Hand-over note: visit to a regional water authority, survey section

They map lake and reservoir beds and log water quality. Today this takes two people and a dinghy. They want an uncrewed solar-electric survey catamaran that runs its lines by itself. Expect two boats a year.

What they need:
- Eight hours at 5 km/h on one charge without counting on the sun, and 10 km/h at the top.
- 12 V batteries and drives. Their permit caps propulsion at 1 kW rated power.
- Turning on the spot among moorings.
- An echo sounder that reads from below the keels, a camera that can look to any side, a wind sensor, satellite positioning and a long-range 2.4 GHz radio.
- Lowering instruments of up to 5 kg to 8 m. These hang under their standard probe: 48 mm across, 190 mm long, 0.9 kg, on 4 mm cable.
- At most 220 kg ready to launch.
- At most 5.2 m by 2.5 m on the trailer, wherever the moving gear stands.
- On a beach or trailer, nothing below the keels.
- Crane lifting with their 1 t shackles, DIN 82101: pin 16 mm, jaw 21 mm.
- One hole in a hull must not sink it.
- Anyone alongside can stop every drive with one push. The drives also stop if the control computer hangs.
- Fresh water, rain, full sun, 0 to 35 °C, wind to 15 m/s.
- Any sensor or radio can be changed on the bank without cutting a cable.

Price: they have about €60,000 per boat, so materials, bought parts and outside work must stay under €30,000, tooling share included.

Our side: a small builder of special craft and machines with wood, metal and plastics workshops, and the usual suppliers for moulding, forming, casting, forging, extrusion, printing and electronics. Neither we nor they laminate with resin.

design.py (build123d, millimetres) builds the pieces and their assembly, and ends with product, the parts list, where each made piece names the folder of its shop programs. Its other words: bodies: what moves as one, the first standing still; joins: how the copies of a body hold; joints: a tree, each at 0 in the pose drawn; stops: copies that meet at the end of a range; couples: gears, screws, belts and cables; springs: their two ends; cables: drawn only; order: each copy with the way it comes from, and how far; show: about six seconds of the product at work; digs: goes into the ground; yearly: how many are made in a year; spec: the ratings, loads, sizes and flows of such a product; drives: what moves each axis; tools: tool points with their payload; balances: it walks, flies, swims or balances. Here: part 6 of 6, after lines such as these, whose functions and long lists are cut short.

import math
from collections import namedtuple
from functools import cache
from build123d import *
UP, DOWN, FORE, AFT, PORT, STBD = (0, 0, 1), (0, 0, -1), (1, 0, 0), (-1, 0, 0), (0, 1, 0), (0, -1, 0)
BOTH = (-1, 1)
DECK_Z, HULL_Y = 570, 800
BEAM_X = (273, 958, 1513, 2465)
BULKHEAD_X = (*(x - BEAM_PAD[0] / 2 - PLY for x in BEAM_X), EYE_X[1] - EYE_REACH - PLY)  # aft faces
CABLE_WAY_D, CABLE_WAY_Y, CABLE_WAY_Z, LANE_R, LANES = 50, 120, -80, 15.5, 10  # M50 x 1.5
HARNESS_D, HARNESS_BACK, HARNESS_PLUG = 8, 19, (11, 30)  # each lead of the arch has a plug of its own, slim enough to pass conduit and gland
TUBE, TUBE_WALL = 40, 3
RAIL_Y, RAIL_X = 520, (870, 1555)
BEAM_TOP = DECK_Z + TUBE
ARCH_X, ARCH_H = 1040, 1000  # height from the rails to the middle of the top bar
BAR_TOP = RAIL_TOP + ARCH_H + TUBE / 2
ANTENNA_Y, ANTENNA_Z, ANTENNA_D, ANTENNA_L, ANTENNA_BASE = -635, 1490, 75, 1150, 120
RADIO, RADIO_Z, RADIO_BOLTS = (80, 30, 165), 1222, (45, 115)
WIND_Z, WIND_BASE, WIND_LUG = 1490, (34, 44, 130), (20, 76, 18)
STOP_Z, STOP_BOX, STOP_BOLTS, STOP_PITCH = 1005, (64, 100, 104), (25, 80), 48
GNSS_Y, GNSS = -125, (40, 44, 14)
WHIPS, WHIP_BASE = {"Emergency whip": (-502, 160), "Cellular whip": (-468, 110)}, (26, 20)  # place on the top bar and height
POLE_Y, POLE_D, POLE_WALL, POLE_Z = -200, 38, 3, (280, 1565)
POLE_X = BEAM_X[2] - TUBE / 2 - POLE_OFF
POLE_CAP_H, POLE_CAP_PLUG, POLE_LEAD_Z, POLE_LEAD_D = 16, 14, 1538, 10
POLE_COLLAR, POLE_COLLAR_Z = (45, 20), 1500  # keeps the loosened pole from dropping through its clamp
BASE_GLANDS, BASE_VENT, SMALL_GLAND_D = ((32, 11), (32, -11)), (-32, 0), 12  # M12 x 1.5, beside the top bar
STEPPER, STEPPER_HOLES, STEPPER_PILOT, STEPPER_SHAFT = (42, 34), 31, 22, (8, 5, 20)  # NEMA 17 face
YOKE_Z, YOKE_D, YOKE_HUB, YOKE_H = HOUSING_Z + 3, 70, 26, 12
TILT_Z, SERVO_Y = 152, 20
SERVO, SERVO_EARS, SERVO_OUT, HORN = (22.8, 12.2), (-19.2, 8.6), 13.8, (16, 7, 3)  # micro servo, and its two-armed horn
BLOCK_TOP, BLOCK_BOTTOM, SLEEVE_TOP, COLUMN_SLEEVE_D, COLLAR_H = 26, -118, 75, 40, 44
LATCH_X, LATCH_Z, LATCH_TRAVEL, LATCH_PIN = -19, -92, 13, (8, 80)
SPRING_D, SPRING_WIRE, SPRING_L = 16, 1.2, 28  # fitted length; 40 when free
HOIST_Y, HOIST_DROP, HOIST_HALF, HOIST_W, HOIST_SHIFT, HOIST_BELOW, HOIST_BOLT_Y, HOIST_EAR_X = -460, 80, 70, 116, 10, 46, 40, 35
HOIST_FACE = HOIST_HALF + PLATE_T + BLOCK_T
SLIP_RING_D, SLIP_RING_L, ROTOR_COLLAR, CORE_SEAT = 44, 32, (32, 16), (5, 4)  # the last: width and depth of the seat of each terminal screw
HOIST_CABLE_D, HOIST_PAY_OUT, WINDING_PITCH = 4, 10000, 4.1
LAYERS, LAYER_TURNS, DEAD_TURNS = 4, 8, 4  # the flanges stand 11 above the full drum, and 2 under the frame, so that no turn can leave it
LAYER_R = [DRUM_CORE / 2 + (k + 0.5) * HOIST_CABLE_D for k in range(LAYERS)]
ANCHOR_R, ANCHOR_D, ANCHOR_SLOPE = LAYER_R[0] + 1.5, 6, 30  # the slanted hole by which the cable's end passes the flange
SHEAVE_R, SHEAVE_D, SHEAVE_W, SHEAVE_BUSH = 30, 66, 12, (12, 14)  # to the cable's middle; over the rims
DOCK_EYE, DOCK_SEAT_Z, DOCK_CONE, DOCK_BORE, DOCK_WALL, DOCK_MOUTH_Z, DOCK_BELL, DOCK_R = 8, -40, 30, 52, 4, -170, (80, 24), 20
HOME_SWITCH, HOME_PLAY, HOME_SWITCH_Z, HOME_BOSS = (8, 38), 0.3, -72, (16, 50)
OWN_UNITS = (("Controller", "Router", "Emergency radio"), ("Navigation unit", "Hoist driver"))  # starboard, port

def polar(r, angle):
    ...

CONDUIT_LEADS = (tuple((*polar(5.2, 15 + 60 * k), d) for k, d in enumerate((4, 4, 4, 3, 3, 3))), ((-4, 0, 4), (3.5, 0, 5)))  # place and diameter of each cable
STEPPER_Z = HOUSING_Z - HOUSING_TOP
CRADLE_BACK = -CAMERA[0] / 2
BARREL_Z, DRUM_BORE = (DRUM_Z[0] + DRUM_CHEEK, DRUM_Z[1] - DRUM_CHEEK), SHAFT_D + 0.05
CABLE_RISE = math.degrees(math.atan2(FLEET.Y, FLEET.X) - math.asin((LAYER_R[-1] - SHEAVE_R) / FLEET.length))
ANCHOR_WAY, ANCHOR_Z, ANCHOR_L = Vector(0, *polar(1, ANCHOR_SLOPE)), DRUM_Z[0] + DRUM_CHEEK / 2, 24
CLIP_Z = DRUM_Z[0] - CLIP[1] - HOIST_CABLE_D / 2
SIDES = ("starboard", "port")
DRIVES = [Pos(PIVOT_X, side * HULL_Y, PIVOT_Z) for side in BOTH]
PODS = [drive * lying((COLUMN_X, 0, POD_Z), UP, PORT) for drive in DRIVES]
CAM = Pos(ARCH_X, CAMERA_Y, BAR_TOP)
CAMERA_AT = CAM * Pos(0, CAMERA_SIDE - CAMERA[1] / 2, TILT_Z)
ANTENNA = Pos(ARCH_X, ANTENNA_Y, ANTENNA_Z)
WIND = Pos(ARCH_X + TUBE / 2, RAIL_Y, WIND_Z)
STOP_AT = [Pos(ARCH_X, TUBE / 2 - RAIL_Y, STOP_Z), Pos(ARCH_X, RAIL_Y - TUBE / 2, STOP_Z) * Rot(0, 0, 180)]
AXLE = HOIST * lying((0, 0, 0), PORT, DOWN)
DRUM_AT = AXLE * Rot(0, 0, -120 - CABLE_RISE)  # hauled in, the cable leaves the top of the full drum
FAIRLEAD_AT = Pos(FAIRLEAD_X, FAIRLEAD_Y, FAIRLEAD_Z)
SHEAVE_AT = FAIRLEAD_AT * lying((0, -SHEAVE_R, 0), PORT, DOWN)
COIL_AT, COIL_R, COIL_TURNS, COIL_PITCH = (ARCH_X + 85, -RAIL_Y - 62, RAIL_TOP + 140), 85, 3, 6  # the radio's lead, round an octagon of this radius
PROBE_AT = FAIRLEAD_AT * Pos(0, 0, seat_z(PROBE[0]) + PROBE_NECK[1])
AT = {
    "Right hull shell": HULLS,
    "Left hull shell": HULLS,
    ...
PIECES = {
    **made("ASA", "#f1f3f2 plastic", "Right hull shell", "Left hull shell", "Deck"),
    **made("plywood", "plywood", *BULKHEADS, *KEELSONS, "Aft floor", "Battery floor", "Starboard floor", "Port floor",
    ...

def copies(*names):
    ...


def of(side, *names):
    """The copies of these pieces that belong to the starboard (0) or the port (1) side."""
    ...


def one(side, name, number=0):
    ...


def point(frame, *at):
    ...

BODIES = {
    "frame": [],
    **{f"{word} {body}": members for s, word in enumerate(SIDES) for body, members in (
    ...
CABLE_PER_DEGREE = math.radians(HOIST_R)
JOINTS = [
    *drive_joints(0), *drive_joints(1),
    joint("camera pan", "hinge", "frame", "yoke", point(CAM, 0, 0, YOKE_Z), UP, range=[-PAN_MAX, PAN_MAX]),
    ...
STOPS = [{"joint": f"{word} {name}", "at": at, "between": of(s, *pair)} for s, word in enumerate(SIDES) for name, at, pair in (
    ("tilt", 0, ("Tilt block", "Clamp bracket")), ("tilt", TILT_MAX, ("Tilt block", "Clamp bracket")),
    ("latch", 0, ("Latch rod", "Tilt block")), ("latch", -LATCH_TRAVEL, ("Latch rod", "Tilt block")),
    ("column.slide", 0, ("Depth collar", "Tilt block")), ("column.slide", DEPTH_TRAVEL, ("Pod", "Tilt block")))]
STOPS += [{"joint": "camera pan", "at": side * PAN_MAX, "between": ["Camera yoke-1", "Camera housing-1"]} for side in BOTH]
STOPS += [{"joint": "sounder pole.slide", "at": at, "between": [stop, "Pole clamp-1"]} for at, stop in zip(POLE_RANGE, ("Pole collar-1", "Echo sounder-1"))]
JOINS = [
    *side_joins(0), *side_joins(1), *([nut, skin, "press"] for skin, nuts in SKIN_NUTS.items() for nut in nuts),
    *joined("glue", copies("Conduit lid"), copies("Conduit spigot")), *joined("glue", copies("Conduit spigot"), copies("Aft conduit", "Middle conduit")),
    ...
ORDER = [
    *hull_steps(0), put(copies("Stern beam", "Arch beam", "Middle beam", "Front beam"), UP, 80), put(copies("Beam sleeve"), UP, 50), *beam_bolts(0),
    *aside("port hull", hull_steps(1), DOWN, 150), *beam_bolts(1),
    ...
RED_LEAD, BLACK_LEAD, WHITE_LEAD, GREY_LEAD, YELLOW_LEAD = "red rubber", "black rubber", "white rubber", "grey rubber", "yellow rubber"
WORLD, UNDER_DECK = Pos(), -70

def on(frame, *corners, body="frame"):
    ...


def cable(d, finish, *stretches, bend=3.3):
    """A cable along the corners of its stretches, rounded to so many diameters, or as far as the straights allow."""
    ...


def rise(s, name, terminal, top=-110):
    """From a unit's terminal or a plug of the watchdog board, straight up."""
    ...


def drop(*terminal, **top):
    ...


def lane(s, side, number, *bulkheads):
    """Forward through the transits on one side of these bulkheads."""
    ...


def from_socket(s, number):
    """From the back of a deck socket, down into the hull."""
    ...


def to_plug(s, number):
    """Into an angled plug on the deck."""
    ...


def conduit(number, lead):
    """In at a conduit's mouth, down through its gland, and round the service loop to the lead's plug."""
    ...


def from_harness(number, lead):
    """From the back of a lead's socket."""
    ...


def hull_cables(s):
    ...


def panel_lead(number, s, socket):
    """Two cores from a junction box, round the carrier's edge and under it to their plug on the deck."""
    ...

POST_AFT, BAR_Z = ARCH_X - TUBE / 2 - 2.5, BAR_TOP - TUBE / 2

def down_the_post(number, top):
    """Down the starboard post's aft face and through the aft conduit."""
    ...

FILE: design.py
def arch_lead(number, *terminal):
    """From its socket in the arch bulkhead, past the battery to a unit under the fore lid."""
    way = lane(0, 1, (3 - number) % LANES, 2)
    beside = [(body, at - Vector(BULKHEAD_X[2] - BULKHEAD_X[1] - 160, 0, 0)) for body, at in way[:1]]
    return cable(CONDUIT_LEADS[0][number][2], GREY_LEAD, from_harness(0, number), beside, way, drop(0, *terminal, top=-62 - 8 * number))


def under_camera(number, top):
    """Down through a gland in the camera's base, and round under the top bar."""
    x, y = BASE_GLANDS[number]
    return on(CAM, (x, y, top), (x, y, -80 + y), (POST_AFT - ARCH_X - 8, -60, -95 + y))


COIL = [(x, COIL_PITCH * k / 8, z) for k in range(8 * COIL_TURNS + 3) for x, z in [polar(COIL_R, 180 + 45 * k)]]
STOP_INLETS = [on(STOP_AT[0], (x, STOP_BOX[1] / 2, 0), (x, STOP_BOX[1] / 2, -60)) for x in (12, -12)]
STOP_LINK = [on(at, (0, 80, 0), (0, 80, -60)) for at in STOP_AT]
BEAM_FACE = BEAM_X[3] - TUBE / 2
LINK_WAY = ((BEAM_FACE - 25, 620, BEAM_TOP + 5), (BEAM_FACE + TUBE + 14, 590, BEAM_TOP + 5), (BEAM_FACE + TUBE + 3, 530, DECK_Z + 6))  # over the front beam and along its fore face
STEPPER_PLUG = (STEPPER[0] / 2, 8, STEPPER_Z - STEPPER[1] + 8)


def probe_cable():
    """From the slip ring's collar through the clip and the flange, and to and fro over the barrel by quarter turns."""
    collar, first = SLIP_RING_L + ROTOR_COLLAR[1] / 2 - HOIST_HALF, BARREL_Z[0] + (BARREL_Z[1] - BARREL_Z[0] - (LAYER_TURNS - 1) * WINDING_PITCH) / 2
    hole = [(ANCHOR_R, (z - ANCHOR_Z) * ANCHOR_WAY.Y / ANCHOR_WAY.Z, z) for z in (CLIP_Z, first)]
    lead = cable(HOIST_CABLE_D, YELLOW_LEAD, on(DRUM_AT, (0, -ROTOR_COLLAR[0] / 2, collar), (0, -46, collar), (ANCHOR_R, -46, CLIP_Z), *hole, (ANCHOR_R - 1, 13, first), body="drum"))
    for quarter in range(4 * LAYERS * LAYER_TURNS + 1):
        layer = min(quarter // (4 * LAYER_TURNS), LAYERS - 1)
        laid, angle = min(max(quarter / 4 - layer * LAYER_TURNS - 0.5, 0), LAYER_TURNS - 1), 30 + 90 * quarter
        z = first + WINDING_PITCH * (LAYER_TURNS - 1 - laid if layer % 2 else laid)
        way = (DRUM_AT * Pos(*polar(1, angle + 90))).position - DRUM_AT.position
        lead["through"].append(["drum", point(DRUM_AT, *polar(LAYER_R[layer], angle), z), [round(v, 4) for v in way]])
    return lead


def hanging_cable():
    """From the full drum over the sheave, and down through the eye to the probe."""
    _, start, way = probe_cable()["through"][-1]
    over = [["frame", point(SHEAVE_AT, *polar(SHEAVE_R, -angle), 0), (0, *polar(1, angle - 90))] for angle in (90 + CABLE_RISE, 45, 0)]
    return {"d": HOIST_CABLE_D, "finish": YELLOW_LEAD,
            "through": [["frame", start, way], *over, ["frame", point(FAIRLEAD_AT, 0, 0, DOCK_SEAT_Z), DOWN], ["probe", point(PROBE_AT, 0, 0, 0), DOWN]]}


def servo_core(colour, shift):
    """Round the yoke's upright and down the hollow shaft to the plug beside the stepper."""
    return cable(1, colour, on(CAM * shift, (0, 32, TILT_Z + sum(SERVO_EARS) / 2 - SERVO[0] / 2),
                               *[(x, y, YOKE_Z + YOKE_H + 5) for x, y in ((0, 32), (20, 30), (20, 10), (1.5, 0))], body="yoke"),
                 on(CAM * shift, (1.5, 0, 54), (30, -8, 54), (30, -8, STEPPER_PLUG[2]), (STEPPER_PLUG[0], -8, STEPPER_PLUG[2])))


CABLES = [
    *hull_cables(0), *hull_cables(1), panel_lead(3, 0, 0), panel_lead(0, 0, 1), panel_lead(2, 1, 0), panel_lead(1, 1, 1),
    # service loads, the two switched loads, and the data between the units
    *(cable(4, GREY_LEAD, rise(s, "Fuse block", f"load {k}", -75 - 6 * k), lane(s, -1, k, 1, 2), drop(s, name, "supply", top=-115 - 8 * k))
      for s, names in enumerate((OWN_UNITS[0], ("Navigation unit",))) for k, name in enumerate(names)),
    *(cable(5, GREY_LEAD, rise(s, "Fuse block", "switched", -98), lane(s, -1, 6, 1, 2), drop(s, *end, top=-98))
      for s, end in enumerate((("Controller", "motor supply"), ("Hoist driver", "supply")))),
    *(cable(4, GREY_LEAD, rise(s, "Watchdog board", "bus", -66), lane(s, -1, 3, 1, 2), drop(s, *end, top=-105))
      for s, end in enumerate((("Controller", "bus"), ("Navigation unit", "bus in")))),
    *(cable(4, GREY_LEAD, rise(s, *start, top), drop(s, *end, top=top)) for s, start, end, top in (
        (0, ("Controller", "network"), ("Router", "network"), -125), (0, ("Controller", "emergency"), ("Emergency radio", "data"), -128),
        (1, ("Navigation unit", "bus out"), ("Hoist driver", "bus"), -140))),
    # from the deck sockets to their units, and the link between the hulls
    *(cable(d, GREY_LEAD, from_socket(s, number), drop(s, *end, top=top)) for d, s, number, end, top in (
        (5, 0, 4, ("Controller", "link"), -95), (4, 0, 5, ("Controller", "probe"), -115), (4, 0, 6, ("Controller", "sounder"), -105),
        (5, 1, 4, ("Hoist driver", "link"), -100), (6, 1, 5, ("Hoist driver", "motor"), -120))),
    cable(5, BLACK_LEAD, to_plug(0, 4)[::-1], on(WORLD, *[(x, side * y, z) for side in BOTH for x, y, z in LINK_WAY[::-side]]), to_plug(1, 4)),
    # stop station
    cable(4, BLACK_LEAD, STOP_INLETS[0], on(WORLD, (1120, -430, 760), (1200, -385, 690)), conduit(1, 0)),
    cable(4, GREY_LEAD, from_harness(1, 0), drop(0, "Watchdog board", "stop", top=-85)),
    cable(4, BLACK_LEAD, STOP_INLETS[1], on(WORLD, (ARCH_X, -485, BEAM_TOP + 10), (BEAM_X[2] - 80, -485, BEAM_TOP + 6), (BEAM_X[2] + 60, -440, BEAM_TOP + 6), (2150, 560, BEAM_TOP + 6)),
          to_plug(1, 6)),
    cable(4, GREY_LEAD, from_socket(1, 6), lane(1, 1, 9, 1, 2)[::-1], drop(1, "Watchdog board", "stop", top=-85)),
    # six cores from station to station, over the arch beam
    cable(5, BLACK_LEAD, STOP_LINK[0], on(WORLD, *[(BEAM_X[1], side * 420, BEAM_TOP + 5) for side in BOTH]), STOP_LINK[1][::-1]),
    # radio, with its slack coiled at the post's foot
    *(cable(5, WHITE_LEAD, on(ANTENNA, (side * 15, 0, -12), (side * 15, 0, RADIO_Z + RADIO[2] + 12 - ANTENNA_Z))) for side in BOTH),
    cable(5, WHITE_LEAD, on(WORLD, (ARCH_X, ANTENNA_Y, RADIO_Z), (ARCH_X, ANTENNA_Y + 5, RADIO_Z - 130), (ARCH_X, COIL_AT[1] - 20, 950)), on(Pos(COIL_AT), *COIL),
          on(WORLD, (1185, -540, 680), (1215, -385, 680)), conduit(1, 1), bend=16),
    cable(5, GREY_LEAD, from_harness(1, 1), drop(0, "Router", "radio", top=-88)),
    # sensors and whips on the arch
    cable(4, BLACK_LEAD, on(WIND, (WIND_BASE[0] / 2, 0, 0), (WIND_BASE[0] / 2, 0, -40), (0, -32, -50), (-TUBE - 4, -32, -10)),
          on(WORLD, (POST_AFT - 8, RAIL_Y - 14, WIND_Z + 30), (POST_AFT - 8, RAIL_Y - 14, BAR_Z - 8), (POST_AFT, RAIL_Y - 80, BAR_Z - 8)), down_the_post(0, BAR_Z - 8)),
    cable(4, GREY_LEAD, on(Pos(ARCH_X, GNSS_Y, BAR_TOP), (0, -GNSS[1] / 2, 6), (0, -60, 5), (-25, -100, 4)), on(WORLD, (POST_AFT, GNSS_Y - 160, BAR_Z + 2)),
          down_the_post(1, BAR_Z + 2)),
    cable(4, BLACK_LEAD, on(CAM, STEPPER_PLUG), under_camera(0, STEPPER_PLUG[2]), down_the_post(2, BAR_Z - 120)),
    cable(3, WHITE_LEAD, on(CAMERA_AT, (CRADLE_BACK, 0, 17), (CRADLE_BACK - 16, 0, 17), body="camera"),
          on(CAM, (-30, 10, TILT_Z - 12), (-26, 14, YOKE_Z + YOKE_H + 7), (-0.9, 0, YOKE_Z + YOKE_H + 7), body="yoke"), on(CAM, (-0.9, 0, 42)),
          under_camera(1, 42), down_the_post(3, BAR_Z - 140)),
    *(cable(3, BLACK_LEAD, on(AT[name][0], (-WHIP_BASE[0] / 2, 0, 5), (-TUBE, 0, 5), (-TUBE, 0, -TUBE)), down_the_post(5 - k, BAR_Z - 80)) for k, name in enumerate(WHIPS)),
    *(arch_lead(k, *end) for k, end in enumerate((("Controller", "wind"), ("Controller", "satellite"), ("Controller", "pan and tilt"), ("Router", "camera"),
                                                  ("Router", "antenna"), ("Emergency radio", "antenna")))),
    *(servo_core(colour, Pos(*shift)) for colour, shift in ((RED_LEAD, (-0.3, -0.9, -0.9)), (BLACK_LEAD, (0.3, 0, 0)), (WHITE_LEAD, (-0.3, 0.9, 0.9)))),
    # echo sounder: up inside its pole, and down behind it in a bight that gives the pole its travel
    cable(4, BLACK_LEAD, on(Pos(POLE_X, POLE_Y, 0), (0, 0, POLE_Z[0] + 30), (0, 0, POLE_LEAD_Z), (-44, 0, POLE_LEAD_Z), (-44, 0, POLE_COLLAR_Z - 100), body="pole"),
          on(Pos(POLE_X, POLE_Y, 0), (-48, 0, 450), (-30, -100, 450), (0, -100, BEAM_TOP + 10), (110, -120, BEAM_TOP + 8)), on(WORLD, (2100, -560, BEAM_TOP + 6)), to_plug(0, 6)),
    # hoist and probe
    cable(6, BLACK_LEAD, on(AXLE * Pos(0, 0, HOIST_FACE), (145, -36, 28), (220, -36, 28)), on(WORLD, (BEAM_FACE - 90, 560, DECK_Z + 20)), to_plug(1, 5)),
    cable(3, BLACK_LEAD, on(AT["Home switch"][0], (0, 0, HOME_SWITCH[1]), (0, 0, HOME_SWITCH[1] + 40)), on(AT["Switch plug"][0], *[(0, 0, HARNESS_PLUG[1] + z) for z in (35, 0)])),
    cable(4, BLACK_LEAD, on(AXLE, *[(-x, 0, SLIP_RING_L / 2 - HOIST_HALF) for x in (SLIP_RING_D / 2, 110)]), on(WORLD, (BEAM_FACE - 60, -580, DECK_Z - 10), (BEAM_FACE - 150, -600, DECK_Z + 27)),
          to_plug(0, 5)),
    probe_cable(), hanging_cable(),
]

product = {
    "name": "Solar survey catamaran",
    "yearly": 2,
    "pieces": PIECES,
    "bodies": BODIES,
    "joins": JOINS,
    "joints": JOINTS,
    "stops": STOPS,
    "couples": [{"follows": "probe cable", "drive": "hoist", "ratio": CABLE_PER_DEGREE, "drum": "Hoist drum-1"}],
    "springs": [{"copy": one(s, "Latch spring"), "from": [f"{word} tilt block", point(DRIVES[s], LATCH_X, 0, BLOCK_TOP)],
                 "to": [f"{word} latch", point(DRIVES[s], LATCH_X, 0, BLOCK_TOP + SPRING_L)]} for s, word in enumerate(SIDES)],
    "drives": [
        *({"joint": f"{word} propeller", "by": of(s, "Pod", "Propeller shaft"), "rated": 2.2, "peak": 3, "speed": 10800, "brake": False} for s, word in enumerate(SIDES)),
        {"joint": "camera pan", "by": ["Pan stator-1", "Pan shaft-1"], "rated": 0.18, "peak": 0.26, "speed": 90, "brake": False},
        {"joint": "camera tilt", "by": ["Servo case-1", "Servo output-1"], "rated": 0.06, "peak": 0.18, "speed": 300, "brake": False},
        {"joint": "hoist", "by": ["Hoist gearmotor-1", "Hoist output-1"], "rated": 5, "peak": 12, "speed": 270, "brake": True},
    ],
    "tools": [{"on": "Probe-1", "at": point(PROBE_AT, 0, 0, 0), "payload_kg": 5}],
    "balances": True,
    "digs": copies("Echo sounder", "Sounder pole", "Probe", "Line stopper"),
    "cables": CABLES,
    "order": ORDER,
    "show": [
        {"move": {"starboard propeller": 1080, "port propeller": 1080, "wind cups": 540, "wind vane": 60, "camera pan": -100, "sounder pole.slide": -200}, "seconds": 1.5},
        {"move": {"starboard propeller": 2160, "port propeller": 360, "wind cups": 1080, "wind vane": 120, "camera pan": 100, "camera tilt": 40}, "seconds": 1.5},
        {"move": {"hoist": 320, "sheave": 600, "wind cups": 1440, "camera pan": 0, "camera tilt": -25}, "seconds": 1.2},
        {"move": {"hoist": 0, "sheave": 0, "starboard latch": -LATCH_TRAVEL, "port latch": -LATCH_TRAVEL, "wind cups": 1800, "camera tilt": 0, "sounder pole.slide": 0}, "seconds": 1},
        {"move": {"starboard tilt": 60, "port tilt": 60, "wind cups": 2160}, "seconds": 1.2},
        {"move": {"starboard latch": 0, "port latch": 0}, "seconds": 0.3},
    ],
    "spec": {"grams": 170000, "volts": 12, "watts": 1000,
             "loads": [{"on": one(s, "Pod"), "newtons": 220, "way": FORE, "at": point(PODS[s], 0, 0, 0)} for s in range(2)]},
}
